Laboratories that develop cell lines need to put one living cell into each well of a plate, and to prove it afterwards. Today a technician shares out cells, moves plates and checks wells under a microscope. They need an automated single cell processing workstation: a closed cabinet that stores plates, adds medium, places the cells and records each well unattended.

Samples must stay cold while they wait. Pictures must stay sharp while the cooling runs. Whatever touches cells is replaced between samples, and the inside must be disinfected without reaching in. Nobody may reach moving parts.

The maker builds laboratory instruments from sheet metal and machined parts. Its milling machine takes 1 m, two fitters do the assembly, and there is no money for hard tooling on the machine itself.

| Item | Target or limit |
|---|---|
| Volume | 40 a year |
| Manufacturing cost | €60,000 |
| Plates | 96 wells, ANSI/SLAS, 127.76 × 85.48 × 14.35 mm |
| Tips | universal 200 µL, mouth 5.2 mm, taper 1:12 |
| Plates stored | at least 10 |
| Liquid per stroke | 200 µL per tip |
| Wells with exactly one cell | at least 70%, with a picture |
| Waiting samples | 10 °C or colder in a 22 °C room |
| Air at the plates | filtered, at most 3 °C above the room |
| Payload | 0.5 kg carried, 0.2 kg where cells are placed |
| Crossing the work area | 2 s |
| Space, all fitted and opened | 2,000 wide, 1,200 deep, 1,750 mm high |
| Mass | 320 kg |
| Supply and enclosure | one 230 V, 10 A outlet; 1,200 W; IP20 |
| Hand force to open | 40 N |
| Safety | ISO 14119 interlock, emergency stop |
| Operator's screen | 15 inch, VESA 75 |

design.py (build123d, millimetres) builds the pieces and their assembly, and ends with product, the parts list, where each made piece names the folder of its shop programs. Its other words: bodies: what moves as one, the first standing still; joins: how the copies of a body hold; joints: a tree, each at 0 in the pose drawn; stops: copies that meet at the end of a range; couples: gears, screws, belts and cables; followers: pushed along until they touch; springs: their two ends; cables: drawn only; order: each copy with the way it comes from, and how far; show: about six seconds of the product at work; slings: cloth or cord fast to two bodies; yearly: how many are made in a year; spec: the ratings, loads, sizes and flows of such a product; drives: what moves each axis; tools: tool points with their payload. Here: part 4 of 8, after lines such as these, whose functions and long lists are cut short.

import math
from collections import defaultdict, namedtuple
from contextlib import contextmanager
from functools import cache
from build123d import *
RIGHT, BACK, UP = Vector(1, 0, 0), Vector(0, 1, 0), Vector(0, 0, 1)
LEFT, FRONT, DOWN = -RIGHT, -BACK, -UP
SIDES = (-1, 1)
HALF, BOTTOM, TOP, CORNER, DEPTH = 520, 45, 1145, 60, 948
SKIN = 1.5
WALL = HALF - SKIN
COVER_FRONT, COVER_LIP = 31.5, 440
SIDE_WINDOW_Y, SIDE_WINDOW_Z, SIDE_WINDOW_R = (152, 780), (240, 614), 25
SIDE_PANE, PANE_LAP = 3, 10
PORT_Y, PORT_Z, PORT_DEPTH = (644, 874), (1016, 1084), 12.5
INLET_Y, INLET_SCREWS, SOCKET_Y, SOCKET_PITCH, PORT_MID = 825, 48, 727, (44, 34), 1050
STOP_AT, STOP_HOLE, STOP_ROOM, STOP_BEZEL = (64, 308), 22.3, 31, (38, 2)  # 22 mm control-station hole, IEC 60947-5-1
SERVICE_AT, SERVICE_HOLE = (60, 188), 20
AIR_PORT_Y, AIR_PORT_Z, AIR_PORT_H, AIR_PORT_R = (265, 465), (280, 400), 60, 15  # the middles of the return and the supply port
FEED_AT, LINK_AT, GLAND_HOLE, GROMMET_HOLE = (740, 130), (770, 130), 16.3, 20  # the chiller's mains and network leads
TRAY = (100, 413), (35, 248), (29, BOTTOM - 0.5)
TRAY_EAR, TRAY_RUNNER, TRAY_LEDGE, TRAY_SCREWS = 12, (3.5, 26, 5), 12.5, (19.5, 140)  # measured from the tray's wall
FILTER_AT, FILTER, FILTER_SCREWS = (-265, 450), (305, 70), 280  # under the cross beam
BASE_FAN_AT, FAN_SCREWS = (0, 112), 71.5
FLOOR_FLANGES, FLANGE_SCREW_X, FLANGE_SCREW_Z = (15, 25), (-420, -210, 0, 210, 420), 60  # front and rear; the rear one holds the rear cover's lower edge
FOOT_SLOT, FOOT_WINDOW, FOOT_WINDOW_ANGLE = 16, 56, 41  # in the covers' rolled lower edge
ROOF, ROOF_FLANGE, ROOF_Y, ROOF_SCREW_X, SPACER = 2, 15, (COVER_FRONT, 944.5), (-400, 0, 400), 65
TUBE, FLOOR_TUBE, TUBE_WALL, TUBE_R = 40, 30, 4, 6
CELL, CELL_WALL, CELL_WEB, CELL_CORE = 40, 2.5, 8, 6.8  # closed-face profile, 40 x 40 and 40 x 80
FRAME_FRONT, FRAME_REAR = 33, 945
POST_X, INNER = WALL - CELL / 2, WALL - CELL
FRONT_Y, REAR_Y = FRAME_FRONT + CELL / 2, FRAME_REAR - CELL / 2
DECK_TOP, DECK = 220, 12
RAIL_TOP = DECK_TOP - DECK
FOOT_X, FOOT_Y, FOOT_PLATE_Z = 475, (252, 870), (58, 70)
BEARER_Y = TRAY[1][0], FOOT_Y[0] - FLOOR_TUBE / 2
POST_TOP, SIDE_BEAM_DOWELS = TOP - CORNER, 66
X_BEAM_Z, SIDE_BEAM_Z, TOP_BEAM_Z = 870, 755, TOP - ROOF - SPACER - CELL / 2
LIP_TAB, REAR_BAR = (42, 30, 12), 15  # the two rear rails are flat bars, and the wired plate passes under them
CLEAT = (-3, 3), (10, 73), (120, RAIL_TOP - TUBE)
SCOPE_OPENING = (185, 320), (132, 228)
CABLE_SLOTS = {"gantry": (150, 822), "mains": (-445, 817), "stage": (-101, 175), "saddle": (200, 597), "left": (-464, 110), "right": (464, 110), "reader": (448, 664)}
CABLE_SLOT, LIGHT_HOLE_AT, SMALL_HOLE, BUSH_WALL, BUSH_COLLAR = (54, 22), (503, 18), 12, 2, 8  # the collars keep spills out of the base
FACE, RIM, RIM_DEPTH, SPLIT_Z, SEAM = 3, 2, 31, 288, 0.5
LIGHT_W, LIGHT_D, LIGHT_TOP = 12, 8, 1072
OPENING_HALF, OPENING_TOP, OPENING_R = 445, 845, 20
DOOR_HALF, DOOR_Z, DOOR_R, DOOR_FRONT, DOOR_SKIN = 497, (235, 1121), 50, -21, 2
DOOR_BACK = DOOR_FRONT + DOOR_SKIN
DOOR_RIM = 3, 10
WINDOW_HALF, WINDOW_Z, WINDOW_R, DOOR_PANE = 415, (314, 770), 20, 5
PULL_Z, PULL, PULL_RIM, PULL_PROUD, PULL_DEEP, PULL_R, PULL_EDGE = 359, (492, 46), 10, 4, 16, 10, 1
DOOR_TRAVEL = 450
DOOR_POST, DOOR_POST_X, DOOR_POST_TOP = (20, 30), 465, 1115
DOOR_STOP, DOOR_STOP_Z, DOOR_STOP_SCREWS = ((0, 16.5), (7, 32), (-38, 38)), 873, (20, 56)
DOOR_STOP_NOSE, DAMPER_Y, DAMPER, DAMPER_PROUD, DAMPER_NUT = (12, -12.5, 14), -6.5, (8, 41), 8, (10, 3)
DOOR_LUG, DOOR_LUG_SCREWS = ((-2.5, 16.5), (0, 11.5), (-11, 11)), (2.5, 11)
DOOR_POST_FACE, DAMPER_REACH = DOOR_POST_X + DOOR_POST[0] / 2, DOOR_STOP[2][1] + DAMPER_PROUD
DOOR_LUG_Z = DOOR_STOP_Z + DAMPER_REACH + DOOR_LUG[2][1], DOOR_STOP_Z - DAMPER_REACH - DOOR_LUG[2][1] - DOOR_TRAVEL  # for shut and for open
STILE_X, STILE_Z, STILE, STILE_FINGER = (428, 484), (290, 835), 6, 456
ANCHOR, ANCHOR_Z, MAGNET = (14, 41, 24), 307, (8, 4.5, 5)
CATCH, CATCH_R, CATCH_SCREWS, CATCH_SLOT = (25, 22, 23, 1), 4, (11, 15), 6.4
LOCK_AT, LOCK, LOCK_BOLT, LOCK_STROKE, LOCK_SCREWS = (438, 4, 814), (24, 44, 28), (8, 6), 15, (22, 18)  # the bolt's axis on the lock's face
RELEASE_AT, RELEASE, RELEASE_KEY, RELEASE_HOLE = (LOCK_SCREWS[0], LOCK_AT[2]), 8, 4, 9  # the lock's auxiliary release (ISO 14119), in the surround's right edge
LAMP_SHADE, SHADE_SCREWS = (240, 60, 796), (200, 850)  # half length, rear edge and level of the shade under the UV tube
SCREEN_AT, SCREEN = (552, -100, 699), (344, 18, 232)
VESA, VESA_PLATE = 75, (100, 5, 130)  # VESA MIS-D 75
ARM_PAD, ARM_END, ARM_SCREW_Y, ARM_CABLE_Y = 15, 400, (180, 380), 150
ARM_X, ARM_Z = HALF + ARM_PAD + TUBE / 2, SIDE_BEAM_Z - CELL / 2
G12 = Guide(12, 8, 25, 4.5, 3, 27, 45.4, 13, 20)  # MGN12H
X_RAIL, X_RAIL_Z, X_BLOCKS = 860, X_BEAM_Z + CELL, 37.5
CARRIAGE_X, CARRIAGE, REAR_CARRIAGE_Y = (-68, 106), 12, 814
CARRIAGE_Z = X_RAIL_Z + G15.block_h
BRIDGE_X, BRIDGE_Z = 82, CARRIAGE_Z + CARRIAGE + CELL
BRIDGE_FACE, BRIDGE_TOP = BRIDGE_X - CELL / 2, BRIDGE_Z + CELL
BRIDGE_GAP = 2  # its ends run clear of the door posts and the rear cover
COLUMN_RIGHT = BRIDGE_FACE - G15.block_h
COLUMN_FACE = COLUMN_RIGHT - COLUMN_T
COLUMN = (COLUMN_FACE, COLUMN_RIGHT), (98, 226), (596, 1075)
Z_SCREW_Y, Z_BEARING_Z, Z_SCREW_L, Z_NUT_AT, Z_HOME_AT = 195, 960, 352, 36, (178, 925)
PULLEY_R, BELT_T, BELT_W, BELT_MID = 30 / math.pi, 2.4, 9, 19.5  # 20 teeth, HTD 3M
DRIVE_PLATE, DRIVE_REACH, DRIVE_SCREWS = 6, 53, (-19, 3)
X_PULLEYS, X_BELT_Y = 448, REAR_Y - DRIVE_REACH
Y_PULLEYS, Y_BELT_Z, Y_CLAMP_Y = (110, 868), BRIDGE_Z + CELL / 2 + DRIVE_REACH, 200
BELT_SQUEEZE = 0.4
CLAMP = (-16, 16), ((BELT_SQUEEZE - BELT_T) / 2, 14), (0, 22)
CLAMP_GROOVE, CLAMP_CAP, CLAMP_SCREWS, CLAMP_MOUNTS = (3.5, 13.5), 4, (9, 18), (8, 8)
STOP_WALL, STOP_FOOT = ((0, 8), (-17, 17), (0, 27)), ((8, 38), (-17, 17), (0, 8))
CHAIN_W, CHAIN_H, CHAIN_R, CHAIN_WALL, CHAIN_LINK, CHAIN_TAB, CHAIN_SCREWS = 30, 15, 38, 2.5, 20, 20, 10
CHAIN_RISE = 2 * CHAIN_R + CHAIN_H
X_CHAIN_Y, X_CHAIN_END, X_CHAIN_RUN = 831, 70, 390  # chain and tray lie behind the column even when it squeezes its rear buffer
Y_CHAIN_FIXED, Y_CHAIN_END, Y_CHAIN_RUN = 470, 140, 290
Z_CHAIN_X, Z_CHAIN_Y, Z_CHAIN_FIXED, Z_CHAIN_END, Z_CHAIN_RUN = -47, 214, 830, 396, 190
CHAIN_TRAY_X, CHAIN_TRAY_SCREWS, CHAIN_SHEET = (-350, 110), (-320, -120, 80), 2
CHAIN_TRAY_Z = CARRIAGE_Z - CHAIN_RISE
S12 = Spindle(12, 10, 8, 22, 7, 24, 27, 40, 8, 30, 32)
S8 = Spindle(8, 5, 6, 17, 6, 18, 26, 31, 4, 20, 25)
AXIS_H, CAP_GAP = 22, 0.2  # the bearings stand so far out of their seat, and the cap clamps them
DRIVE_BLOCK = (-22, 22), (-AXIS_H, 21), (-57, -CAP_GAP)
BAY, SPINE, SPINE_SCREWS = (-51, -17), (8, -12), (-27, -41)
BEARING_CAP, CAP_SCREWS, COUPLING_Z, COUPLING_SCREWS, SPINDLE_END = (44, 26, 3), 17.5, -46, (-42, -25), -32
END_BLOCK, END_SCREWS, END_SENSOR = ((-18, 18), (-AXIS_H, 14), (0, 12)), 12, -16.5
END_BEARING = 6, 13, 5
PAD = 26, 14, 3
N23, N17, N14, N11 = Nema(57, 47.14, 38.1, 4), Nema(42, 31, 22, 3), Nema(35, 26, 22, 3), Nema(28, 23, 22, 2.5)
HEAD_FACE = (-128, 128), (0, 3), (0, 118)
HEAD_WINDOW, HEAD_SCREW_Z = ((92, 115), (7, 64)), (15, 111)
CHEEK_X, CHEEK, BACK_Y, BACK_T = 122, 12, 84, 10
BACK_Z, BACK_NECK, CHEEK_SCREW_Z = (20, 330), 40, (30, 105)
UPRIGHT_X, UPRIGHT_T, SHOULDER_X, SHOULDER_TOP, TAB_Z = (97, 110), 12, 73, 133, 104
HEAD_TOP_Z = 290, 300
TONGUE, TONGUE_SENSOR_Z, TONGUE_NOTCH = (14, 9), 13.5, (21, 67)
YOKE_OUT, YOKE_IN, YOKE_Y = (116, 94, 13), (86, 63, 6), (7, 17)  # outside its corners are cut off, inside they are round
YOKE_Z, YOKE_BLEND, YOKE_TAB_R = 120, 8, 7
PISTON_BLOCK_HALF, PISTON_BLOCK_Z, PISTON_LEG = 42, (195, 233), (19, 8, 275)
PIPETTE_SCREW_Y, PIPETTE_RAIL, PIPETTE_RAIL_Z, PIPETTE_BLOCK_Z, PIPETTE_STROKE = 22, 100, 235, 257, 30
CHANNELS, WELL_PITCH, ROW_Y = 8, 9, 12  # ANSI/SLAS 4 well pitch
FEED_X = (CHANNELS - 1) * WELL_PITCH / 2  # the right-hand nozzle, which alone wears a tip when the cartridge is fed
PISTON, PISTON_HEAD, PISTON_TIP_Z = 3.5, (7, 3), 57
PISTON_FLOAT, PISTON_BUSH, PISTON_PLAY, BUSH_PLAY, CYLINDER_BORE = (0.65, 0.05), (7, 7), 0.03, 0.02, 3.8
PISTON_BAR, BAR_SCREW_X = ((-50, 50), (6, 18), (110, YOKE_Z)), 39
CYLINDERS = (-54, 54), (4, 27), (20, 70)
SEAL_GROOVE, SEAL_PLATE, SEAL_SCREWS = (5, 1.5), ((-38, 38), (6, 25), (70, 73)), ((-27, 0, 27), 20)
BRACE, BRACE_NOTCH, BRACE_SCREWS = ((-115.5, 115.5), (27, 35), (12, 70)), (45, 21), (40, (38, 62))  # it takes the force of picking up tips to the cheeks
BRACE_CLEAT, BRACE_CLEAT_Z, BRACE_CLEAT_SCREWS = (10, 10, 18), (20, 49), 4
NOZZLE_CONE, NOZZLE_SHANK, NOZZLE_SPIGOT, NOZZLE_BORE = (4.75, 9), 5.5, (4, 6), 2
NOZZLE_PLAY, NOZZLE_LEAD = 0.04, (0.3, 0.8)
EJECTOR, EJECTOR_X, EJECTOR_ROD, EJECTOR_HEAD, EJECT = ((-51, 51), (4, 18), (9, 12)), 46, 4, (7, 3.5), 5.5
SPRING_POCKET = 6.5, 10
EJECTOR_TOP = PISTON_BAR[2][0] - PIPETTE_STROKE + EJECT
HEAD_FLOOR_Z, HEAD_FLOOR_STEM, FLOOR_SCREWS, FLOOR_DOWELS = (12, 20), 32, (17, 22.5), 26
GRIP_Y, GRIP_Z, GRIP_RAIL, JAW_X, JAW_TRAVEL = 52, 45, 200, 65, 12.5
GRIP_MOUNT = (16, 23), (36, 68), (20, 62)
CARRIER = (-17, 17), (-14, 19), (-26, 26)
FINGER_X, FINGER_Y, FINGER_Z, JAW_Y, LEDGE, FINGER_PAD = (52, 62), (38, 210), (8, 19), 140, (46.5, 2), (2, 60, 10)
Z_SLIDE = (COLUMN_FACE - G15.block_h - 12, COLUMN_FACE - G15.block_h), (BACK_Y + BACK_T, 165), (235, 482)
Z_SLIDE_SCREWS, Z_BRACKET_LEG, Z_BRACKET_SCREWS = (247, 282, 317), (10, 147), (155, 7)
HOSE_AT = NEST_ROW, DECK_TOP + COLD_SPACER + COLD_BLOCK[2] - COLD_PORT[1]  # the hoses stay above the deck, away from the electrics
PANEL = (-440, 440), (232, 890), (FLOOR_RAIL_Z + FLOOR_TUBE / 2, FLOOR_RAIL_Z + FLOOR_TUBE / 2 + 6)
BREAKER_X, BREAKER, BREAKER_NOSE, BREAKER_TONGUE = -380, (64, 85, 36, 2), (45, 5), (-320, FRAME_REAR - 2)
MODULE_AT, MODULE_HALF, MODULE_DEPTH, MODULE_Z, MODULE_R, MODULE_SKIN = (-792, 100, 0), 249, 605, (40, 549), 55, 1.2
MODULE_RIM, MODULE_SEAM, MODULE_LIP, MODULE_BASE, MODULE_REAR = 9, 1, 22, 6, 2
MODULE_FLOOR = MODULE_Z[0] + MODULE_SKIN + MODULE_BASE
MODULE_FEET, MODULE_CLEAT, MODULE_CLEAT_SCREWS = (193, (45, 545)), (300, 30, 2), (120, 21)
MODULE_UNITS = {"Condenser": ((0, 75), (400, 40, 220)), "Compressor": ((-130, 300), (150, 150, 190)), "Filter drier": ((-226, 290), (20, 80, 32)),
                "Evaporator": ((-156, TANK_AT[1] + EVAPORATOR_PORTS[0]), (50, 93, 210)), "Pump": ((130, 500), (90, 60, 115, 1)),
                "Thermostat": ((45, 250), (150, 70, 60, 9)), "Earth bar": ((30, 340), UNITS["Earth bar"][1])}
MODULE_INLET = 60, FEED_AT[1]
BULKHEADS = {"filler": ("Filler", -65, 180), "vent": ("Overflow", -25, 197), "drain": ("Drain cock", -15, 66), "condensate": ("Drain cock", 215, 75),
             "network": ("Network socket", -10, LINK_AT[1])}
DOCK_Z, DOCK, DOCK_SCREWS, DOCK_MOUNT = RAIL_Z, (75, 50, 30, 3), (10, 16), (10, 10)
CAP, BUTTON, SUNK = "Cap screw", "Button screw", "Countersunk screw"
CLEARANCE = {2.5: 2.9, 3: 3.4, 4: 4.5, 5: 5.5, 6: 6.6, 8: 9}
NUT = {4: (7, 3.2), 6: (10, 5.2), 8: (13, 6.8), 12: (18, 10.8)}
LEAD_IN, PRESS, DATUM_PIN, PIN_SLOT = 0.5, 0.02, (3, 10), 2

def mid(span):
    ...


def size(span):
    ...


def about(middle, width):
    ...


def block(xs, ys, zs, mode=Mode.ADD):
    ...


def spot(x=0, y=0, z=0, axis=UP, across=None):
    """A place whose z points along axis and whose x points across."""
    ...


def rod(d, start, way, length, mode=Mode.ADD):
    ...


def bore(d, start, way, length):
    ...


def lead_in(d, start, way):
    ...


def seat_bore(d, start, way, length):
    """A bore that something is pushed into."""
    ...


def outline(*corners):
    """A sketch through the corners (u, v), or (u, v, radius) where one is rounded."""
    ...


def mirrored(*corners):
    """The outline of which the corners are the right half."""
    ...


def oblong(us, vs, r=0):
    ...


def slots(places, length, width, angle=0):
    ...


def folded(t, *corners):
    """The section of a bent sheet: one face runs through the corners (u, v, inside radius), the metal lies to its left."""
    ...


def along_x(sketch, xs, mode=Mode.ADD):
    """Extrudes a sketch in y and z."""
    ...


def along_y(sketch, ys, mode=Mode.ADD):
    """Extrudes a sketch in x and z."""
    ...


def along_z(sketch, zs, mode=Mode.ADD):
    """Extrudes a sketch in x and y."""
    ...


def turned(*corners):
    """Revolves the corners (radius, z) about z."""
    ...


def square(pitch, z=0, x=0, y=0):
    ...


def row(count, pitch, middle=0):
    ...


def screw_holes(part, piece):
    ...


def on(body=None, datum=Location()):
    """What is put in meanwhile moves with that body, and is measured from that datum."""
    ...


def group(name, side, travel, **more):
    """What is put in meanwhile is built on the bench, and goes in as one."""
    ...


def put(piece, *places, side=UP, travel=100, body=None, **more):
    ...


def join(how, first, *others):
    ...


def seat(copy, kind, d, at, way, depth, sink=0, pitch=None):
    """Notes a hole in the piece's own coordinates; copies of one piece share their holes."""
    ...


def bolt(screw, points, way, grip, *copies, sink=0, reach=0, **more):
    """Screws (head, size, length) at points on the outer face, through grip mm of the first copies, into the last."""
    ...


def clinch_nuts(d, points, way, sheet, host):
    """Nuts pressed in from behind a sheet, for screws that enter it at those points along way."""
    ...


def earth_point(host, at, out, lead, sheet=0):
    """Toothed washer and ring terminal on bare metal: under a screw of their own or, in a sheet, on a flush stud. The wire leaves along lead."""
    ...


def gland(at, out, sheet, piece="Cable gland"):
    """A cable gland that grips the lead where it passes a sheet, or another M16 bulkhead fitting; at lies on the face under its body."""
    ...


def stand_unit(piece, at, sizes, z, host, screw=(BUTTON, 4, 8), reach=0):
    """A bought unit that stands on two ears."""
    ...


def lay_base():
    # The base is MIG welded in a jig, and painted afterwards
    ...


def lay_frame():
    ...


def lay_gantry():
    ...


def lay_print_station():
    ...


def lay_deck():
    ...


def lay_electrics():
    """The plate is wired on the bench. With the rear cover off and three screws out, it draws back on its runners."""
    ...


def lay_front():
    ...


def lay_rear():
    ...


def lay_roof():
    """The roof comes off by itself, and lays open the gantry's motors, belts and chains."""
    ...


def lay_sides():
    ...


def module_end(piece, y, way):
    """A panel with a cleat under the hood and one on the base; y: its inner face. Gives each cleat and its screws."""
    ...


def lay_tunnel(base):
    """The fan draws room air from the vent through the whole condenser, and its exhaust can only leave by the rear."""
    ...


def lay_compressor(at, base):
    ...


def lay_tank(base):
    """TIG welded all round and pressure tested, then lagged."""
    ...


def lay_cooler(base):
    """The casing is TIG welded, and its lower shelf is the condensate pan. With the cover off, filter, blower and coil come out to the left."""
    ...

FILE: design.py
def lay_module():
    under, wall, rear = MODULE_FLOOR - MODULE_BASE, MODULE_HALF - MODULE_SKIN, MODULE_DEPTH - MODULE_REAR
    dock = [(DOCK_SCREWS[0] - DOCK[0] + k * DOCK_SCREWS[1], DOCK[1] - DOCK_SCREWS[0] - k * DOCK_SCREWS[1]) for k in (0, 1)]
    with on(datum=Pos(*MODULE_AT)):
        with group("module", LEFT, 100):
            base = put("Module base")
            feet = [(s * MODULE_FEET[0], y) for s in SIDES for y in MODULE_FEET[1]]
            for k, (x, y) in enumerate(feet):
                seat(base, "clear", 8, Vector(x, y, MODULE_FLOOR), DOWN, MODULE_BASE)
                with group(f"module foot {k + 1}", DOWN, 40):
                    put("Module foot", Pos(x, y, 0))
                    put("Nut M8", Pos(x, y, under - NUT[8][1]))
            put("Nut M8", *[Pos(x, y, MODULE_FLOOR) for x, y in feet], travel=20)
            for piece, (at, sizes) in MODULE_UNITS.items():
                if piece == "Compressor":
                    lay_compressor(at, base)
                    continue
                stand_unit(piece, at, sizes, MODULE_FLOOR, base, (BUTTON, 4 if piece in ("Earth bar", "Filter drier") else 5, 8))
            lay_tank(base)
            lay_cooler(base)
            lay_tunnel(base)
            earth_point(base, (-26, 400, MODULE_FLOOR), UP, FRONT)
            with group("module front", FRONT, 60):
                panel, front = module_end("Module front", MODULE_SKIN, BACK)
                join("weld", put("Module rim", side=BACK), panel)
            bolt((BUTTON, 4, 10), [(*at, under) for at in front[0][1]], UP, MODULE_BASE, base, front[0][0])
            with group("module hood", BACK, MODULE_DEPTH + 20):
                hood = put("Module hood")
                join("weld", hood, *put("Air duct", *[Pos(MODULE_HALF, mid(AIR_PORT_Y) - MODULE_AT[1], z) for z in AIR_PORT_Z], side=RIGHT))
                join("weld", put("Collar", side=RIGHT), hood)
                join("press", put("Cable bush", spot(MODULE_HALF, HOSE_AT[0] - MODULE_AT[1], HOSE_AT[1], RIGHT, UP), side=RIGHT), hood)
                earth_point(hood, (wall, 440, 110), LEFT, UP, MODULE_SKIN)
            bolt((BUTTON, 4, 6), [(s * (MODULE_HALF - 13), y, MODULE_Z[0]) for s in SIDES for y in (120, 480)], UP, MODULE_SKIN, hood, base)
            with group("module rear", BACK, 60):
                panel, back = module_end("Module rear", rear, FRONT)
                clinch_nuts(4, [(x - HALF - MODULE_AT[0], MODULE_DEPTH, DOCK_Z) for x, _ in dock], FRONT, MODULE_REAR, panel)
                screws = [(MODULE_INLET[0], MODULE_DEPTH, z) for z in about(MODULE_INLET[1], INLET_SCREWS)]
                clinch_nuts(3, screws, FRONT, MODULE_REAR, panel)
                inlet = put("Mains inlet", spot(MODULE_INLET[0], MODULE_DEPTH, MODULE_INLET[1], BACK), side=BACK)
                bolt((BUTTON, 3, 8), [Vector(at) + BACK * 3 for at in screws], FRONT, 3, inlet, panel)
                for piece, x, z in BULKHEADS.values():
                    gland((x, MODULE_DEPTH, z), BACK, MODULE_REAR, piece)
            bolt((BUTTON, 4, 10), [(*at, under) for at in back[0][1]], UP, MODULE_BASE, base, back[0][0])
            for cleat, screws in front[1], back[1]:
                bolt((BUTTON, 4, 6), [(*at, MODULE_Z[1]) for at in screws], DOWN, MODULE_SKIN, hood, cleat)
    # Rubber mounts keep the module's shake from the cabinet; nothing else of the two touches but foam and hoses
    with on(datum=Pos(-HALF, MODULE_AT[1] + MODULE_DEPTH + DOCK_MOUNT[1], DOCK_Z)):
        mounts = put("Dock mount", *[spot(x, -DOCK_MOUNT[1], 0, BACK) for x, _ in dock], side=BACK, travel=10)
        bracket = put("Docking bracket", side=BACK)
        for (x, _), mount in zip(dock, mounts):
            bolt((BUTTON, 4, 8), [(x, DOCK[3], 0)], FRONT, DOCK[3], bracket, mount)
        bolt((BUTTON, 4, 10), [(-DOCK[3], y, 0) for _, y in dock], RIGHT, DOCK[3] + SKIN, bracket, "Left cover-1", "Side rail-1")


for stage in (lay_base, lay_electrics, lay_frame, lay_gantry, lay_print_station, lay_deck, lay_front, lay_sides, lay_rear, lay_roof, lay_module):
    stage()

# ======== Made pieces: frame ========

def square_tube(length, side=TUBE):
    along_z(oblong(about(0, side), about(0, side), TUBE_R), about(0, length))
    inside = about(0, side - 2 * TUBE_WALL)
    along_z(oblong(inside, inside, TUBE_R - TUBE_WALL), about(0, length), Mode.SUBTRACT)


def profile(cells, length):
    """Closed-face aluminium profile of one or two cells along y, each with a cross of webs round a screw core."""
    near, far, boss = CELL_WEB / 2, CELL / 2 - CELL_WALL, CELL_WEB / 2 + 5
    along_z(oblong(about(0, CELL), about(0, cells * CELL), 2), about(0, length))
    for y in row(cells, CELL):
        bore(CELL_CORE, (0, y, -length / 2), UP, length)
        for a in SIDES:
            for b in SIDES:
                void = outline(*[(a * u, y + b * v, r) for u, v, r in ((near, boss, 0), (boss, near, 0), (far, near, 1), (far, far, 1), (near, far, 1))])
                along_z(void, about(0, length), Mode.SUBTRACT)


@cache
def make_side_rail():
    with BuildPart() as p:
        square_tube(FRAME_REAR - FRAME_FRONT)
        screw_holes(p, "Side rail")
    return p.part


@cache
def make_cross_rail():
    with BuildPart() as p:
        square_tube(2 * INNER)
        screw_holes(p, "Cross rail")
    return p.part


@cache
def make_rear_rail():
    with BuildPart() as p:
        block(about(0, TUBE), about(0, REAR_BAR), about(0, 2 * INNER))
        screw_holes(p, "Rear rail")
    return p.part


@cache
def make_lip_tab():
    with BuildPart() as p:
        block((0, LIP_TAB[0]), about(0, LIP_TAB[1]), (0, LIP_TAB[2]))
        screw_holes(p, "Lip tab")
    return p.part


@cache
def make_floor_rail():
    with BuildPart() as p:
        square_tube(2 * FOOT_X - TUBE, FLOOR_TUBE)
        screw_holes(p, "Floor rail")
    return p.part


@cache
def make_runner():
    with BuildPart() as p:
        square_tube(size(FOOT_Y) - FLOOR_TUBE, FLOOR_TUBE)
    return p.part


@cache
def make_floor_bearer():
    with BuildPart() as p:
        square_tube(size(BEARER_Y), FLOOR_TUBE)
        screw_holes(p, "Floor bearer")
    return p.part


@cache
def make_leg():
    with BuildPart() as p:
        square_tube(RAIL_TOP - TUBE - FOOT_PLATE_Z[1])
    return p.part


@cache
def make_foot_plate():
    """It shuts the cover's window behind the foot's lock nut."""
    with BuildPart() as p:
        along_z(oblong(about(0, TUBE), about(0, FOOT_WINDOW - 2), TUBE_R), (0, size(FOOT_PLATE_Z)))
        screw_holes(p, "Foot plate")
    return p.part


@cache
def make_panel_cleat():
    with BuildPart() as p:
        along_x(oblong(CLEAT[1], CLEAT[2], 2), CLEAT[0])
        screw_holes(p, "Panel cleat")
    return p.part

@cache
def make_deck():
    with BuildPart() as p:
        along_z(oblong(about(0, 2 * (HALF - RIM) - 1), (FACE + 0.5, FRAME_REAR), 2), (RAIL_TOP, DECK_TOP))
        along_z(oblong(*SCOPE_OPENING, 8), (RAIL_TOP, DECK_TOP), Mode.SUBTRACT)
        along_z(slots(CABLE_SLOTS.values(), *CABLE_SLOT, 90), (RAIL_TOP, DECK_TOP), Mode.SUBTRACT)
        for s in SIDES:
            bore(SMALL_HOLE, (s * LIGHT_HOLE_AT[0], LIGHT_HOLE_AT[1], DECK_TOP), DOWN, DECK)
        screw_holes(p, "Deck")
    return p.part


@cache
def make_left_front_post():
    with BuildPart() as p:
        profile(2, POST_TOP - DECK_TOP)
        bore(STOP_ROOM, (-CELL / 2, STOP_AT[0] - FRAME_FRONT - CELL, STOP_AT[1] - mid((DECK_TOP, POST_TOP))), RIGHT, CELL)
        screw_holes(p, "Left front post")
    return p.part


@cache
def make_right_front_post():
    with BuildPart() as p:
        profile(2, POST_TOP - DECK_TOP)
        screw_holes(p, "Right front post")
    return p.part


@cache
def make_left_rear_post():
    with BuildPart() as p:
        profile(1, POST_TOP - DECK_TOP)
        screw_holes(p, "Left rear post")
    return p.part


@cache
def make_right_rear_post():
    with BuildPart() as p:
        profile(1, POST_TOP - DECK_TOP)
        screw_holes(p, "Right rear post")
    return p.part


@cache
def make_left_side_beam():
    with BuildPart() as p:
        profile(2, FRAME_REAR - FRAME_FRONT - 3 * CELL)
        screw_holes(p, "Left side beam")
    return p.part


@cache
def make_right_side_beam():
    length = FRAME_REAR - FRAME_FRONT - 3 * CELL
    with BuildPart() as p:
        profile(2, length)
        bore(GROMMET_HOLE, (-CELL / 2, ARM_Z - SIDE_BEAM_Z, ARM_CABLE_Y - FRAME_FRONT - 2 * CELL - length / 2), RIGHT, CELL)
        screw_holes(p, "Right side beam")
    return p.part


@cache
def make_front_x_beam():
    with BuildPart() as p:
        profile(2, 2 * INNER)
        screw_holes(p, "Front X beam")
    return p.part


@cache
def make_rear_x_beam():
    with BuildPart() as p:
        profile(2, 2 * INNER)
        screw_holes(p, "Rear X beam")
    return p.part


@cache
def make_front_top_beam():
    with BuildPart() as p:
        profile(1, 2 * INNER)
        screw_holes(p, "Front top beam")
    return p.part


@cache
def make_rear_top_beam():
    with BuildPart() as p:
        profile(1, 2 * INNER)
        screw_holes(p, "Rear top beam")
    return p.part


# ======== Made pieces: covers, front and screen arm ========

def side_cover(s):
    """A wall whose top and bottom are rolled in. It slides on past the feet's stems by two open slots, which widen to windows for an 18 mm spanner."""
    r = CORNER - SKIN
    corners = [(s * COVER_LIP, BOTTOM), (s * HALF, BOTTOM, r), (s * HALF, TOP, r), (s * COVER_LIP, TOP)]
    along_y(folded(SKIN, *corners[::s]), (COVER_FRONT, DEPTH))
    along_x(oblong(SIDE_WINDOW_Y, SIDE_WINDOW_Z, SIDE_WINDOW_R), about(s * HALF, 10), Mode.SUBTRACT)
    for y in FOOT_Y:  # cut square to the rolled sheet
        centre, reach = Vector(s * (HALF - CORNER), BOTTOM + CORNER), CORNER + 5
        rays = [centre + Vector(s * math.sin(math.radians(a)), -math.cos(math.radians(a))) * k for a, k in ((0, r - 5), (0, reach), (FOOT_WINDOW_ANGLE, reach), (FOOT_WINDOW_ANGLE, r - 5))]
        along_y(outline(*[(v.X, v.Y) for v in rays]), about(y, FOOT_WINDOW), Mode.SUBTRACT)
        block((s * COVER_LIP, centre.X), about(y, FOOT_SLOT), (BOTTOM, BOTTOM + SKIN), Mode.SUBTRACT)


@cache
def make_left_cover():
    with BuildPart() as p:
        side_cover(-1)
        along_x(oblong(PORT_Y, PORT_Z, 10), about(-HALF, 10), Mode.SUBTRACT)
        for at in FEED_AT, LINK_AT:
            bore(GLAND_HOLE, (-HALF, *at), RIGHT, SKIN)
        bore(STOP_HOLE, (-HALF, *STOP_AT), RIGHT, SKIN)
        bore(SERVICE_HOLE, (-HALF, *SERVICE_AT), RIGHT, SKIN)
        screw_holes(p, "Left cover")
    return p.part


@cache
def make_right_cover():
    with BuildPart() as p:
        side_cover(1)
        bore(GROMMET_HOLE, (HALF, ARM_CABLE_Y, ARM_Z), LEFT, SKIN)
        screw_holes(p, "Right cover")
    return p.part


def side_pane(s):
    along_x(oblong(about(mid(SIDE_WINDOW_Y), size(SIDE_WINDOW_Y) + 2 * PANE_LAP), (SIDE_WINDOW_Z[0] - PANE_LAP, SIDE_WINDOW_Z[1] + PANE_LAP), SIDE_WINDOW_R + PANE_LAP), about(s * (WALL - SIDE_PANE / 2), SIDE_PANE))


def air_ports(y, xs):
    for z in AIR_PORT_Z:
        along_x(oblong(about(y, size(AIR_PORT_Y)), about(z, AIR_PORT_H), AIR_PORT_R), xs, Mode.SUBTRACT)


@cache
def make_left_pane():
    with BuildPart() as p:
        side_pane(-1)
        air_ports(mid(AIR_PORT_Y), about(-WALL, 10))
        along_x(slots([HOSE_AT], *CABLE_SLOT), about(-WALL, 10), Mode.SUBTRACT)
    return p.part


@cache
def make_right_pane():
    with BuildPart() as p:
        side_pane(1)
    return p.part


def pan(xs, ys, zs, t):
    """A sheet with four walls bent up, and open corners."""
    clear = 2 * t + 1
    along_y(folded(t, (xs[0], zs[1]), (xs[0], zs[0], t), (xs[1], zs[0], t), (xs[1], zs[1])), (ys[0] + clear, ys[1] - clear))
    along_x(folded(t, (ys[0], zs[1]), (ys[0], zs[0], t), (ys[1], zs[0], t), (ys[1], zs[1])), (xs[0] + clear, xs[1] - clear))


def trough(xs, ys, zs, ear=0):
    """The floor and side walls of a vessel, between its end plates, with ears bent out at the top."""
    t = SKIN
    lips = [[(xs[0] - ear, zs[1] - t), (xs[0], zs[1] - t, t)], [(xs[1], zs[1] - t, t), (xs[1] + ear, zs[1] - t)]] if ear else [[(xs[0], zs[1])], [(xs[1], zs[1])]]
    along_y(folded(t, *lips[0], (xs[0], zs[0], t), (xs[1], zs[0], t), *lips[1]), (ys[0] + t, ys[1] - t))


def trough_end(xs, zs):
    along_y(outline((xs[0], zs[0], 2 * SKIN), (xs[1], zs[0], 2 * SKIN), (xs[1], zs[1], 1), (xs[0], zs[1], 1)), (0, SKIN))


@cache
def make_roof():
    with BuildPart() as p:
        pan(about(0, 2 * (COVER_LIP - SEAM)), about(0, size(ROOF_Y)), (0, ROOF_FLANGE), ROOF)
        screw_holes(p, "Roof")
    return p.part


@cache
def make_rear_cover():
    ys = FRAME_REAR, FRAME_REAR + SKIN
    with BuildPart() as p:
        along_y(oblong(about(0, 2 * (WALL - SEAM)), (BOTTOM + 2 * SKIN, TOP - 2 * SKIN), CORNER - 2), ys)
        along_y(slots([(FILTER_AT[0] + x, FILTER_AT[1] + z) for x in row(3, 84) for z in row(15, 16)], 76, 8), ys, Mode.SUBTRACT)
        along_y(slots([(BASE_FAN_AT[0], BASE_FAN_AT[1] + z) for z in row(6, 10)], 60, 6), ys, Mode.SUBTRACT)
        along_y(oblong(about(BREAKER_X, BREAKER_NOSE[0] + 2), (PANEL[2][1] - 1, PANEL[2][1] + BREAKER[2] + 1), 1), ys, Mode.SUBTRACT)
        screw_holes(p, "Rear cover")
    return p.part


@cache
def make_floor():
    zs, (front, rear) = (BOTTOM, BOTTOM + SKIN), FLOOR_FLANGES
    with BuildPart() as p:
        corners = (COVER_FRONT, BOTTOM + front), (COVER_FRONT, BOTTOM, SKIN), (FRAME_REAR, BOTTOM, SKIN), (FRAME_REAR, BOTTOM + rear)
        along_x(folded(SKIN, *corners), about(0, 2 * (COVER_LIP - SEAM)))
        along_z(oblong((TRAY[0][0] + 20, TRAY[0][1] - 20), (TRAY[1][0] + 15, TRAY[1][1] - 15), 10), zs, Mode.SUBTRACT)
        along_z(slots([(x, 140) for x in row(20, 16, -200)], 100, 6, 90), zs, Mode.SUBTRACT)
        screw_holes(p, "Floor")
    return p.part


@cache
def make_drip_tray():
    with BuildPart() as p:
        trough(*TRAY, TRAY_EAR)
    return p.part


@cache
def make_tray_end():
    with BuildPart() as p:
        trough_end(TRAY[0], TRAY[2])
    return p.part


@cache
def make_tray_runner():
    near, far, height = TRAY_RUNNER
    with BuildPart() as p:
        block((near, far), about(0, size(TRAY[1])), (-height, 0))
        block((near, TRAY_LEDGE), about(0, size(TRAY[1])), (TRAY[2][1] - SKIN - BOTTOM, 0), Mode.SUBTRACT)
        screw_holes(p, "Tray runner")
    return p.part


@cache
def make_port_tray():
    zs = 0, SKIN
    with BuildPart() as p:
        pan(about(0, size(PORT_Y) + 2 * SKIN), about(0, size(PORT_Z) + 2 * SKIN), (0, PORT_DEPTH + SKIN), SKIN)
        along_z(oblong(about(mid(PORT_Y) - INLET_Y, 68), about(0, 34), 2), zs, Mode.SUBTRACT)
        for x, y, _ in square(1):
            along_z(oblong(about(mid(PORT_Y) - SOCKET_Y + x * SOCKET_PITCH[0], 18), about(y * SOCKET_PITCH[1], 12 if x < 0 else 16), 1), zs, Mode.SUBTRACT)
        screw_holes(p, "Port tray")
    return p.part


@cache
def make_surround():
    with BuildPart() as p:
        along_y(mirrored((OPENING_HALF, OPENING_TOP, OPENING_R), (OPENING_HALF, SPLIT_Z + SEAM), (HALF - LIGHT_W, SPLIT_Z + SEAM), (HALF - LIGHT_W, LIGHT_TOP), (HALF, LIGHT_TOP), (HALF, TOP, CORNER)), (0, FACE))
        width, _, height = DOOR_STOP_NOSE
        for x in about(0, 2 * (DOOR_POST_FACE + DOOR_STOP[0][1]) - width):
            for z in about(DOOR_STOP_Z, size(DOOR_STOP[2]) - height):
                along_y(oblong(about(x, width + 2), about(z, height + 2), 1), (0, FACE), Mode.SUBTRACT)
        screw_holes(p, "Surround")
    return p.part


@cache
def make_surround_rim():
    with BuildPart() as p:
        along_y(folded(RIM, (HALF, SPLIT_Z + SEAM), (HALF, TOP, CORNER - RIM), (-HALF, TOP, CORNER - RIM), (-HALF, SPLIT_Z + SEAM)), (FACE, RIM_DEPTH))
        block(about(0, 2 * HALF), (0, LIGHT_D), (SPLIT_Z, LIGHT_TOP), Mode.SUBTRACT)
        bore(RELEASE_HOLE, (HALF, *RELEASE_AT), LEFT, RIM)
    return p.part


@cache
def make_diffuser():
    with BuildPart() as p:
        block(about(0, LIGHT_W), (0, LIGHT_D), about(0, LIGHT_TOP - SPLIT_Z - SEAM))
    return p.part


@cache
def make_lower_panel():
    with BuildPart() as p:
        along_y(mirrored((HALF, BOTTOM, CORNER), (HALF, SPLIT_Z)), (0, FACE))
        screw_holes(p, "Lower panel")
    return p.part


@cache
def make_lower_rim():
    with BuildPart() as p:
        along_y(folded(RIM, (-HALF, SPLIT_Z), (-HALF, BOTTOM, CORNER - RIM), (HALF, BOTTOM, CORNER - RIM), (HALF, SPLIT_Z)), (FACE, RIM_DEPTH))
        screw_holes(p, "Lower rim")
    return p.part


@cache
def make_door_post():
    with BuildPart() as p:
        block(about(0, DOOR_POST[0]), about(0, DOOR_POST[1]), about(0, DOOR_POST_TOP - DECK_TOP))
        bore(RELEASE_HOLE, (DOOR_POST[0] / 2, RELEASE_AT[0] - FACE - DOOR_POST[1] / 2, RELEASE_AT[1] - mid((DECK_TOP, DOOR_POST_TOP))), LEFT, DOOR_POST[0])
        screw_holes(p, "Door post")
    return p.part


@cache
def make_door_stop():
    """Its two noses reach through the surround, beside the way of the rail's blocks."""
    (post, outer), (web, back), (_, end), (width, front, height) = *DOOR_STOP, DOOR_STOP_NOSE
    with BuildPart() as p:
        noses = (front, end), (front, end - height), (web, end - height, 3), (web, height - end, 3), (front, height - end), (front, -end)
        along_x(outline(*noses, (back, -end, 2), (back, end, 2)), (post, outer))
        block((post, outer - width), (front, web), (-end, end), Mode.SUBTRACT)
        screw_holes(p, "Door stop")
    return p.part


@cache
def make_door_lug():
    with BuildPart() as p:
        block(*DOOR_LUG)
        screw_holes(p, "Door lug")
    return p.part


@cache
def make_door_catch():
    """The strike of a magnet. It is a spring, so that the door rests on its stops and not on the magnets."""
    reach, width, leg, t = CATCH
    with BuildPart() as p:
        along_y(folded(t, (0, leg), (0, 0, CATCH_R), (reach, 0)), about(0, width))
        along_x(slots([(y, CATCH_SCREWS[1]) for y in about(0, CATCH_SCREWS[0])], CATCH_SLOT, CLEARANCE[3], 90), (0, t), Mode.SUBTRACT)
    return p.part


@cache
def make_door_skin():
    with BuildPart() as p:
        along_y(oblong(about(0, 2 * DOOR_HALF), DOOR_Z, DOOR_R), (DOOR_FRONT, DOOR_BACK))
        along_y(oblong(about(0, 2 * WINDOW_HALF), WINDOW_Z, WINDOW_R), (DOOR_FRONT, DOOR_BACK), Mode.SUBTRACT)
    return p.part


@cache
def make_door_rim():
    r = DOOR_R - DOOR_RIM[0]
    with BuildPart() as p:
        corners = (DOOR_HALF, DOOR_Z[0], r), (DOOR_HALF, DOOR_Z[1], r), (-DOOR_HALF, DOOR_Z[1], r), (-DOOR_HALF, DOOR_Z[0], r)
        along_y(folded(DOOR_RIM[0], (SEAM, DOOR_Z[0]), *corners, (-SEAM, DOOR_Z[0])), (DOOR_BACK, DOOR_BACK + DOOR_RIM[1]))
    return p.part


@cache
def make_door_pane():
    ys = DOOR_BACK, DOOR_BACK + DOOR_PANE
    with BuildPart() as p:
        along_y(oblong(about(0, 2 * (WINDOW_HALF + PANE_LAP)), (WINDOW_Z[0] - PANE_LAP, WINDOW_Z[1] + PANE_LAP), WINDOW_R + PANE_LAP), ys)
        along_y(slots([(0, PULL_Z)], PULL[0] - 14, PULL[1] - 14), ys, Mode.SUBTRACT)
    return p.part


@cache
def make_door_pull():
    with BuildPart() as p:
        along_y(slots([(0, 0)], *PULL), (-PULL_PROUD, 0))
        along_y(slots([(0, 0)], PULL[0] - 14.4, PULL[1] - 14.4), (0, PULL_DEEP - PULL_PROUD + 3))
        along_y(slots([(0, 0)], PULL[0] - 2 * PULL_RIM, PULL[1] - 2 * PULL_RIM), (-PULL_PROUD, PULL_DEEP - PULL_PROUD), Mode.SUBTRACT)
        fillet(p.faces().filter_by(Plane.XZ).sort_by_distance((0, PULL_DEEP - PULL_PROUD, 0))[0].edges(), PULL_R)
        chamfer(p.faces().sort_by(Axis.Y)[0].edges(), PULL_EDGE)
    return p.part


def stile(s):
    """A finger at its top carries the upper lug."""
    (inner, outer), (under, top), tip = STILE_X, STILE_Z, DOOR_LUG_Z[0] + DOOR_LUG[2][1]
    corners = (inner, under, 3), (outer, under, 3), (outer, tip, 3), (STILE_FINGER, tip, 3), (STILE_FINGER, top, 15), (inner, top, 3)
    along_y(outline(*[(s * x, z, r) for x, z, r in corners]), (DOOR_BACK, DOOR_BACK + STILE))


@cache
def make_left_stile():
    with BuildPart() as p:
        stile(-1)
        screw_holes(p, "Left stile")
    return p.part


@cache
def make_right_stile():
    with BuildPart() as p:
        stile(1)
        for z in LOCK_AT[2], LOCK_AT[2] - DOOR_TRAVEL:
            bore(LOCK_BOLT[0] + 2, (LOCK_AT[0], DOOR_BACK, z), BACK, STILE)
        screw_holes(p, "Right stile")
    return p.part


@cache
def make_spring_anchor():
    with BuildPart() as p:
        block(about(0, ANCHOR[0]), (0, ANCHOR[1]), about(0, ANCHOR[2]))
        screw_holes(p, "Spring anchor")
    return p.part


@cache
def make_lamp_shade():
    """It keeps the UV tube's direct light off the door and its sill."""
    half, rear, level = LAMP_SHADE
    with BuildPart() as p:
        along_x(folded(SKIN, (rear, level), (FRAME_FRONT, level, SKIN), (FRAME_FRONT, SHADE_SCREWS[1] + 10)), about(0, 2 * half))
        screw_holes(p, "Lamp shade")
    return p.part


@cache
def make_screen_arm_pad():
    with BuildPart() as p:
        along_x(oblong((ARM_CABLE_Y - 20, ARM_END), about(ARM_Z, TUBE), 4), (HALF, HALF + ARM_PAD))
        bore(GROMMET_HOLE + 5, (HALF, ARM_CABLE_Y, ARM_Z), RIGHT, ARM_PAD)
        screw_holes(p, "Screen arm pad")
    return p.part


@cache
def make_screen_arm():
    ys = SCREEN_AT[1] + SCREEN[1] + VESA_PLATE[1], ARM_END
    with BuildPart() as p:
        square_tube(size(ys))
        bore(GROMMET_HOLE, (-TUBE / 2, 0, ARM_CABLE_Y - mid(ys)), RIGHT, TUBE_WALL)
        screw_holes(p, "Screen arm")
    return p.part


@cache
def make_vesa_plate():
    with BuildPart() as p:
        along_z(oblong(about(0, VESA_PLATE[0]), (VESA_PLATE[0] / 2 - VESA_PLATE[2], VESA_PLATE[0] / 2), 8), (0, VESA_PLATE[1]))
        bore(20, (ARM_X - SCREEN_AT[0], SCREEN_AT[2] - ARM_Z, 0), UP, VESA_PLATE[1])
        screw_holes(p, "VESA plate")
    return p.part


# ======== Made pieces: gantry ========

@cache
def make_bridge():
    with BuildPart() as p:
        profile(2, FRAME_REAR - FRAME_FRONT - 2 * BRIDGE_GAP)
        screw_holes(p, "Bridge")
    return p.part


@cache
def make_front_carriage():
    with BuildPart() as p:
        along_z(oblong(CARRIAGE_X, about(FRONT_Y, CELL - 2), 3), (CARRIAGE_Z, CARRIAGE_Z + CARRIAGE))
        screw_holes(p, "Front carriage")
    return p.part


@cache
def make_rear_carriage():
    (left, right), back, wing, clamp = CARRIAGE_X, FRAME_REAR - 1, X_CHAIN_END - 8, X_BELT_Y + 6
    with BuildPart() as p:
        along_z(outline((left, back, 3), (left, clamp, 3), (wing, clamp, 10), (wing, REAR_CARRIAGE_Y, 3), (right, REAR_CARRIAGE_Y, 3), (right, back, 3)), (CARRIAGE_Z, CARRIAGE_Z + CARRIAGE))
        screw_holes(p, "Rear carriage")
    return p.part


@cache
def make_end_stop():
    with BuildPart() as p:
        block(*STOP_FOOT)
        block(*STOP_WALL)
        screw_holes(p, "End stop")
    return p.part


def drive_plate(half):
    """Half is how far the plate stands round its pulley; its tongue lies on the beam."""
    back, front, end = -N23.side / 2 - 0.5, DRIVE_SCREWS[1] + 10, DRIVE_REACH + 11
    along_z(outline((back, -half, 3), (half, -half, 3), (half, N23.side / 2 + 1, 3), (front, N23.side / 2 + 1, 3), (front, end, 3), (back, end, 3)), (0, DRIVE_PLATE))


@cache
def make_motor_plate():
    with BuildPart() as p:
        drive_plate(N23.side / 2 + 0.5)
        seat_bore(N23.pilot, (0, 0, 0), UP, DRIVE_PLATE)
        lead_in(N23.pilot, (0, 0, DRIVE_PLATE), DOWN)
        screw_holes(p, "Motor plate")
    return p.part


@cache
def make_idler_plate():
    with BuildPart() as p:
        along_z(oblong((-N23.side / 2 - 0.5, DRIVE_SCREWS[1] + 10), (-14, DRIVE_REACH + 11), 3), (0, DRIVE_PLATE))
        along_z(slots([(x, DRIVE_REACH) for x in DRIVE_SCREWS], 11.5, CLEARANCE[5]), (0, DRIVE_PLATE), Mode.SUBTRACT)
        screw_holes(p, "Idler plate")
    return p.part


@cache
def make_belt_clamp():
    with BuildPart() as p:
        block(*CLAMP)
        block(CLAMP[0], about(0, BELT_T - BELT_SQUEEZE), CLAMP_GROOVE, Mode.SUBTRACT)  # it holds the belt by squeezing it, without teeth
        screw_holes(p, "Belt clamp")
    return p.part


@cache
def make_belt_clamp_cap():
    with BuildPart() as p:
        along_y(oblong(CLAMP[0], (1, CLAMP[2][1] + 2), 1), (CLAMP[1][0] - CLAMP_CAP, CLAMP[1][0]))
        screw_holes(p, "Belt clamp cap")
    return p.part


@cache
def make_z_column():
    with BuildPart() as p:
        along_x(oblong(COLUMN[1], COLUMN[2], 4), COLUMN[0])
        screw_holes(p, "Z column")
    return p.part


@cache
def make_chain_tray():
    wall, under = FRAME_REAR - CELL, CHAIN_TRAY_Z - CHAIN_SHEET
    with BuildPart() as p:
        along_x(folded(CHAIN_SHEET, (REAR_CARRIAGE_Y, under), (wall, under, CHAIN_SHEET), (wall, X_RAIL_Z - 8)), CHAIN_TRAY_X)
        screw_holes(p, "Chain tray")
    return p.part


@cache
def make_y_chain_bracket():
    top = BRIDGE_TOP + CHAIN_RISE + CHAIN_SHEET
    with BuildPart() as p:
        along_y(folded(CHAIN_SHEET, (BRIDGE_X + CHAIN_W / 2, top), (COLUMN_RIGHT, top, CHAIN_SHEET), (COLUMN_RIGHT, Y_BELT_Z - 9)), about(Y_CHAIN_END + CHAIN_TAB / 2, 32))
        screw_holes(p, "Y chain bracket")
    return p.part


@cache
def make_z_chain_post():
    with BuildPart() as p:
        block((Z_CHAIN_X - CHAIN_W / 2, COLUMN_FACE), (Z_CHAIN_Y, COLUMN[1][1]), about(Z_CHAIN_FIXED + CHAIN_TAB / 2, 20))
        screw_holes(p, "Z chain post")
    return p.part


@cache
def make_z_chain_lug():
    with BuildPart() as p:
        block((Z_CHAIN_X - CHAIN_W / 2, Z_SLIDE[0][0]), (Z_CHAIN_Y - CHAIN_RISE - 10, Z_CHAIN_Y - CHAIN_RISE), about(Z_CHAIN_END + CHAIN_TAB / 2, 20))
        screw_holes(p, "Z chain lug")
    return p.part


def drive_block(s):
    (left, right), (under, top), (motor, face) = DRIVE_BLOCK
    block(*DRIVE_BLOCK)
    block((left, right), (SPINE[1], top), BAY, Mode.SUBTRACT)
    for k in SIDES:
        along_y(oblong(sorted((k * SPINE[0], k * 2 * right)), BAY, 4), (under, top), Mode.SUBTRACT)
    seat_bore(N17.pilot, (0, 0, motor), UP, BAY[0] - motor)
    bore(s.outer - 3, (0, 0, face), DOWN, face - BAY[1])
    seat_bore(s.outer, (0, 0, face), DOWN, 2 * s.width - CAP_GAP)
    for at in square(N17.square, face):  # the driver reaches the motor's screws through these
        bore(6, at, DOWN, face - BAY[1])


@cache
def make_drive_block_12():
    with BuildPart() as p:
        drive_block(S12)
        screw_holes(p, "Drive block 12")
    return p.part


@cache
def make_drive_block_8():
    with BuildPart() as p:
        drive_block(S8)
        screw_holes(p, "Drive block 8")
    return p.part


def bearing_cap(s):
    along_z(oblong(about(0, BEARING_CAP[0]), about(0, BEARING_CAP[1]), 8), (0, BEARING_CAP[2]))
    bore(s.outer - 3, (0, 0, 0), UP, BEARING_CAP[2])


@cache
def make_bearing_cap_12():
    with BuildPart() as p:
        bearing_cap(S12)
        screw_holes(p, "Bearing cap 12")
    return p.part


@cache
def make_bearing_cap_8():
    with BuildPart() as p:
        bearing_cap(S8)
        screw_holes(p, "Bearing cap 8")
    return p.part


@cache
def make_end_block():
    with BuildPart() as p:
        block(*END_BLOCK)
        bore(END_BEARING[1] - 2, (0, 0, 0), UP, END_BLOCK[2][1])
        seat_bore(END_BEARING[1] - PRESS / 2, (0, 0, 0), UP, END_BEARING[2])
        screw_holes(p, "End block")
    return p.part


@cache
def make_buffer_pad():
    with BuildPart() as p:
        rod(PAD[0], (0, 0, 0), UP, PAD[2])
        bore(PAD[1], (0, 0, 0), UP, PAD[2])
    return p.part


@cache
def make_z_nut_bracket():
    slide, toe = Z_SCREW_Y - Z_SLIDE[1][1], Z_SCREW_Y - Z_BRACKET_LEG[1]
    face = COLUMN_FACE - AXIS_H - Z_SLIDE[0][0]
    with BuildPart() as p:
        corners = (-16, -20, 3), (slide - 4, -20, 3), (slide - 4, face, 3), (toe, face), (toe, face + Z_BRACKET_LEG[0], 3), (-16, face + Z_BRACKET_LEG[0], 3)
        along_z(outline(*corners), (0, S12.body_l))
        seat_bore(S12.body, (0, 0, 0), UP, S12.body_l)
        screw_holes(p, "Z nut bracket")
    return p.part


@cache
def make_z_slide():
    with BuildPart() as p:
        block(*Z_SLIDE)
        screw_holes(p, "Z slide")
    return p.part


# ======== Made pieces: head ========

@cache
def make_head_back():
    half, shoulder = HEAD_FACE[0][1], HEAD_FACE[2][1]
    with BuildPart() as p:
        along_y(mirrored((TONGUE[0] / 2, TONGUE[1], 2), (TONGUE[0] / 2, BACK_Z[0], 3), (half, BACK_Z[0]), (half, shoulder), (BACK_NECK, shoulder, 12), (BACK_NECK, BACK_Z[1], 4)), (BACK_Y, BACK_Y + BACK_T))
        along_y(slots([(s * 62, 96) for s in SIDES], 36, 18), (BACK_Y, BACK_Y + BACK_T), Mode.SUBTRACT)  # cable ways
        screw_holes(p, "Head back")
    return p.part


@cache
def make_head_face():
    with BuildPart() as p:
        along_y(oblong(HEAD_FACE[0], HEAD_FACE[2], 1), HEAD_FACE[1])
        for s in SIDES:
            along_y(oblong(sorted(s * x for x in HEAD_WINDOW[0]), HEAD_WINDOW[1], 1), HEAD_FACE[1], Mode.SUBTRACT)
        screw_holes(p, "Head face")
    return p.part


@cache
def make_head_cheek():
    front, top = HEAD_FACE[1][1], HEAD_FACE[2][1]
    with BuildPart() as p:
        block(about(0, CHEEK), (front, BACK_Y), (0, top))
        block(about(0, CHEEK), (front, front + UPRIGHT_T), (TAB_Z, top), Mode.SUBTRACT)
        seat_bore(6, (-CHEEK / 2, GRIP_Y, GRIP_Z), RIGHT, CHEEK)
        lead_in(6, (CHEEK / 2, GRIP_Y, GRIP_Z), LEFT)
        screw_holes(p, "Head cheek")
    return p.part


@cache
def make_head_upright():
    (inner, outer), edge, tab, ledge = UPRIGHT_X, HEAD_FACE[0][1], CHEEK_X - CHEEK / 2, HEAD_FACE[2][1]
    with BuildPart() as p:
        along_y(outline((tab, TAB_Z), (edge, TAB_Z), (edge, SHOULDER_TOP), (outer, SHOULDER_TOP, 3), (outer, HEAD_TOP_Z[0]), (inner, HEAD_TOP_Z[0]),
                        (inner, SHOULDER_TOP, 3), (SHOULDER_X, SHOULDER_TOP), (SHOULDER_X, ledge - 6), (tab, ledge - 6, 3)), about(0, UPRIGHT_T))
        screw_holes(p, "Head upright")
    return p.part

@cache
def make_head_top():
    front = HEAD_FACE[1][1]
    with BuildPart() as p:
        along_z(mirrored((UPRIGHT_X[1], 0, 2), (UPRIGHT_X[1], front + UPRIGHT_T + 3, 2), (BACK_NECK, 48, 10), (BACK_NECK, BACK_Y)), HEAD_TOP_Z)
        seat_bore(N17.pilot, (0, PIPETTE_SCREW_Y, HEAD_TOP_Z[1]), DOWN, size(HEAD_TOP_Z))
        screw_holes(p, "Head top")
    return p.part


@cache
def make_yoke():
    half, top, cut = YOKE_OUT[0] / 2, YOKE_Z + YOKE_OUT[1], YOKE_OUT[2]
    with BuildPart() as p:
        along_y(mirrored(*[(x, z, YOKE_BLEND) for x, z in ((half - cut, YOKE_Z), (half, YOKE_Z + cut), (half, top - cut), (half - cut, top))]), YOKE_Y)
        along_y(oblong(about(0, YOKE_IN[0]), about(YOKE_Z + YOKE_OUT[1] / 2, YOKE_IN[1]), YOKE_IN[2]), YOKE_Y, Mode.SUBTRACT)
        screw_holes(p, "Yoke")
    return p.part


@cache
def make_piston_block():
    rear, seat_z = BACK_Y - G12.block_h, YOKE_Z + YOKE_OUT[1]
    with BuildPart() as p:
        block(about(0, 2 * PISTON_BLOCK_HALF), (1, rear), (seat_z, PISTON_BLOCK_Z[1]))
        along_y(mirrored((PISTON_BLOCK_HALF, PISTON_BLOCK_Z[0], YOKE_TAB_R), (PISTON_BLOCK_HALF, seat_z)), (1, YOKE_Y[0]))
        block(about(0, 2 * PISTON_LEG[0]), (rear - PISTON_LEG[1], rear), (PISTON_BLOCK_Z[1], PISTON_LEG[2]))
        seat_bore(10, (0, PIPETTE_SCREW_Y, PISTON_BLOCK_Z[1]), DOWN, PISTON_BLOCK_Z[1] - seat_z)
        screw_holes(p, "Piston block")
    return p.part


@cache
def make_piston_bar():
    """The yoke shuts the heads into its groove without clamping them; every dose begins with a short move that takes up their end play."""
    width, floor = PISTON_HEAD[0] + 2 * PISTON_FLOAT[0], YOKE_Z - PISTON_HEAD[1] - PISTON_FLOAT[1]
    with BuildPart() as p:
        block(*PISTON_BAR)
        along_z(slots([(0, ROW_Y)], 2 * FEED_X + width, width), (floor, YOKE_Z), Mode.SUBTRACT)
        for x in row(CHANNELS, WELL_PITCH):
            bore(PISTON + 2 * PISTON_FLOAT[0], (x, ROW_Y, floor), DOWN, floor - PISTON_BAR[2][0])
        screw_holes(p, "Piston bar")
    return p.part


@cache
def make_cylinder_block():
    under, top = CYLINDERS[2]
    with BuildPart() as p:
        block(*CYLINDERS)
        for x in row(CHANNELS, WELL_PITCH):
            bore(CYLINDER_BORE, (x, ROW_Y, top), DOWN, top - under - 28)
            seat_bore(NOZZLE_SPIGOT[0], (x, ROW_Y, under), UP, 28)
            bore(SEAL_GROOVE[0], (x, ROW_Y, top), DOWN, PISTON_BUSH[1] + SEAL_GROOVE[1])
            seat_bore(PISTON_BUSH[0], (x, ROW_Y, top), DOWN, PISTON_BUSH[1])
        for s in SIDES:
            bore(EJECTOR_ROD + 0.2, (s * EJECTOR_X, ROW_Y, top), DOWN, top - under)
            bore(SPRING_POCKET[0], (s * EJECTOR_X, ROW_Y, top), DOWN, SPRING_POCKET[1])
        screw_holes(p, "Cylinder block")
    return p.part


@cache
def make_piston_bush():
    """It guides a piston, and shuts the gland of its seal."""
    inside, outside, length = (PISTON + PISTON_PLAY) / 2, (PISTON_BUSH[0] - BUSH_PLAY) / 2, PISTON_BUSH[1]
    with BuildPart() as p:
        turned((inside, 0), (outside - LEAD_IN, 0), (outside, LEAD_IN), (outside, length), (inside + LEAD_IN, length), (inside, length - LEAD_IN))
    return p.part


@cache
def make_head_brace():
    (_, half), ys, (under, top) = BRACE
    with BuildPart() as p:
        along_y(mirrored((*BRACE_NOTCH, 3), (BRACE_NOTCH[0], under, 2), (half, under, 2), (half, top, 2)), ys)
        screw_holes(p, "Head brace")
    return p.part


@cache
def make_brace_cleat():
    with BuildPart() as p:
        block(*[about(0, side) for side in BRACE_CLEAT])
        screw_holes(p, "Brace cleat")
    return p.part


@cache
def make_seal_plate():
    with BuildPart() as p:
        along_z(oblong(SEAL_PLATE[0], SEAL_PLATE[1], 2), SEAL_PLATE[2])
        for x in row(CHANNELS, WELL_PITCH):
            bore(PISTON + 1.5, (x, ROW_Y, SEAL_PLATE[2][1]), DOWN, size(SEAL_PLATE[2]))
        screw_holes(p, "Seal plate")
    return p.part


@cache
def make_nozzle():
    shoulder, spigot = CYLINDERS[2][0], (NOZZLE_SPIGOT[0] - NOZZLE_PLAY) / 2
    top = shoulder + NOZZLE_SPIGOT[1]
    with BuildPart() as p:
        turned((NOZZLE_BORE / 2, 0), (NOZZLE_CONE[0] / 2, 0), (NOZZLE_SHANK / 2, NOZZLE_CONE[1]), (NOZZLE_SHANK / 2, shoulder), (spigot, shoulder),
               (spigot, top - NOZZLE_LEAD[1]), (spigot - NOZZLE_LEAD[0], top), (NOZZLE_BORE / 2, top))
    return p.part


@cache
def make_head_floor():
    half, (front, back), end, notch = CYLINDERS[0][1], CYLINDERS[1], BACK_Y + BACK_T, TONGUE_NOTCH[0] / 2
    with BuildPart() as p:
        along_z(mirrored((half, front, 2), (half, back, 2), (HEAD_FLOOR_STEM, back, 6), (HEAD_FLOOR_STEM, end, 2), (notch, end, 2), (notch, TONGUE_NOTCH[1], 4)), HEAD_FLOOR_Z)
        for x in row(CHANNELS, WELL_PITCH) + [s * EJECTOR_X for s in SIDES]:
            bore(NOZZLE_SHANK + 0.5, (x, ROW_Y, HEAD_FLOOR_Z[0]), UP, size(HEAD_FLOOR_Z))
        screw_holes(p, "Head floor")
    return p.part


@cache
def make_ejector_plate():
    with BuildPart() as p:
        along_z(oblong(EJECTOR[0], EJECTOR[1], 2), EJECTOR[2])
        for x in row(CHANNELS, WELL_PITCH):
            bore(NOZZLE_SHANK + 0.4, (x, ROW_Y, EJECTOR[2][0]), UP, size(EJECTOR[2]))
        screw_holes(p, "Ejector plate")
    return p.part


EJECTOR_SPRING = {"wire": 0.5, "outer": 5.6, "active_coils": 10, "free_length": 25, "fitted_length": EJECTOR_TOP - EJECTOR_HEAD[1] - CYLINDERS[2][1] + SPRING_POCKET[1]}


@cache
def make_ejector_spring():
    with BuildPart() as p:
        rod(EJECTOR_SPRING["outer"], (0, 0, 0), UP, EJECTOR_SPRING["fitted_length"])
        bore(EJECTOR_SPRING["outer"] - 2 * EJECTOR_SPRING["wire"], (0, 0, 0), UP, EJECTOR_SPRING["fitted_length"])
    return p.part


@cache
def make_gripper_motor_mount():
    with BuildPart() as p:
        block(*GRIP_MOUNT)
        seat_bore(N11.pilot, (GRIP_MOUNT[0][0], GRIP_Y, GRIP_Z), RIGHT, size(GRIP_MOUNT[0]))
        screw_holes(p, "Gripper motor mount")
    return p.part


@cache
def make_jaw_carrier():
    with BuildPart() as p:
        block(*CARRIER)
        seat_bore(9, (CARRIER[0][1], 0, 0), LEFT, size(CARRIER[0]))
        screw_holes(p, "Jaw carrier")
    return p.part


def finger(s):
    """An arm that reaches back from its carrier, and a jaw with a ledge under the plate's edge."""
    xs = sorted(s * x for x in FINGER_X)
    block(xs, FINGER_Y, FINGER_Z)
    block(xs, (JAW_Y, FINGER_Y[1]), (0, FINGER_Z[0]))
    block(sorted((s * LEDGE[0], s * FINGER_X[0])), (JAW_Y, FINGER_Y[1]), (0, LEDGE[1]))


@cache
def make_left_finger():
    with BuildPart() as p:
        finger(-1)
        screw_holes(p, "Left finger")
    return p.part


@cache
def make_right_finger():
    with BuildPart() as p:
        finger(1)
        screw_holes(p, "Right finger")
    return p.part


@cache
def make_finger_pad():
    with BuildPart() as p:
        along_z(oblong(about(0, FINGER_PAD[1]), about(0, FINGER_PAD[2]), 2), (0, FINGER_PAD[0]))
    return p.part
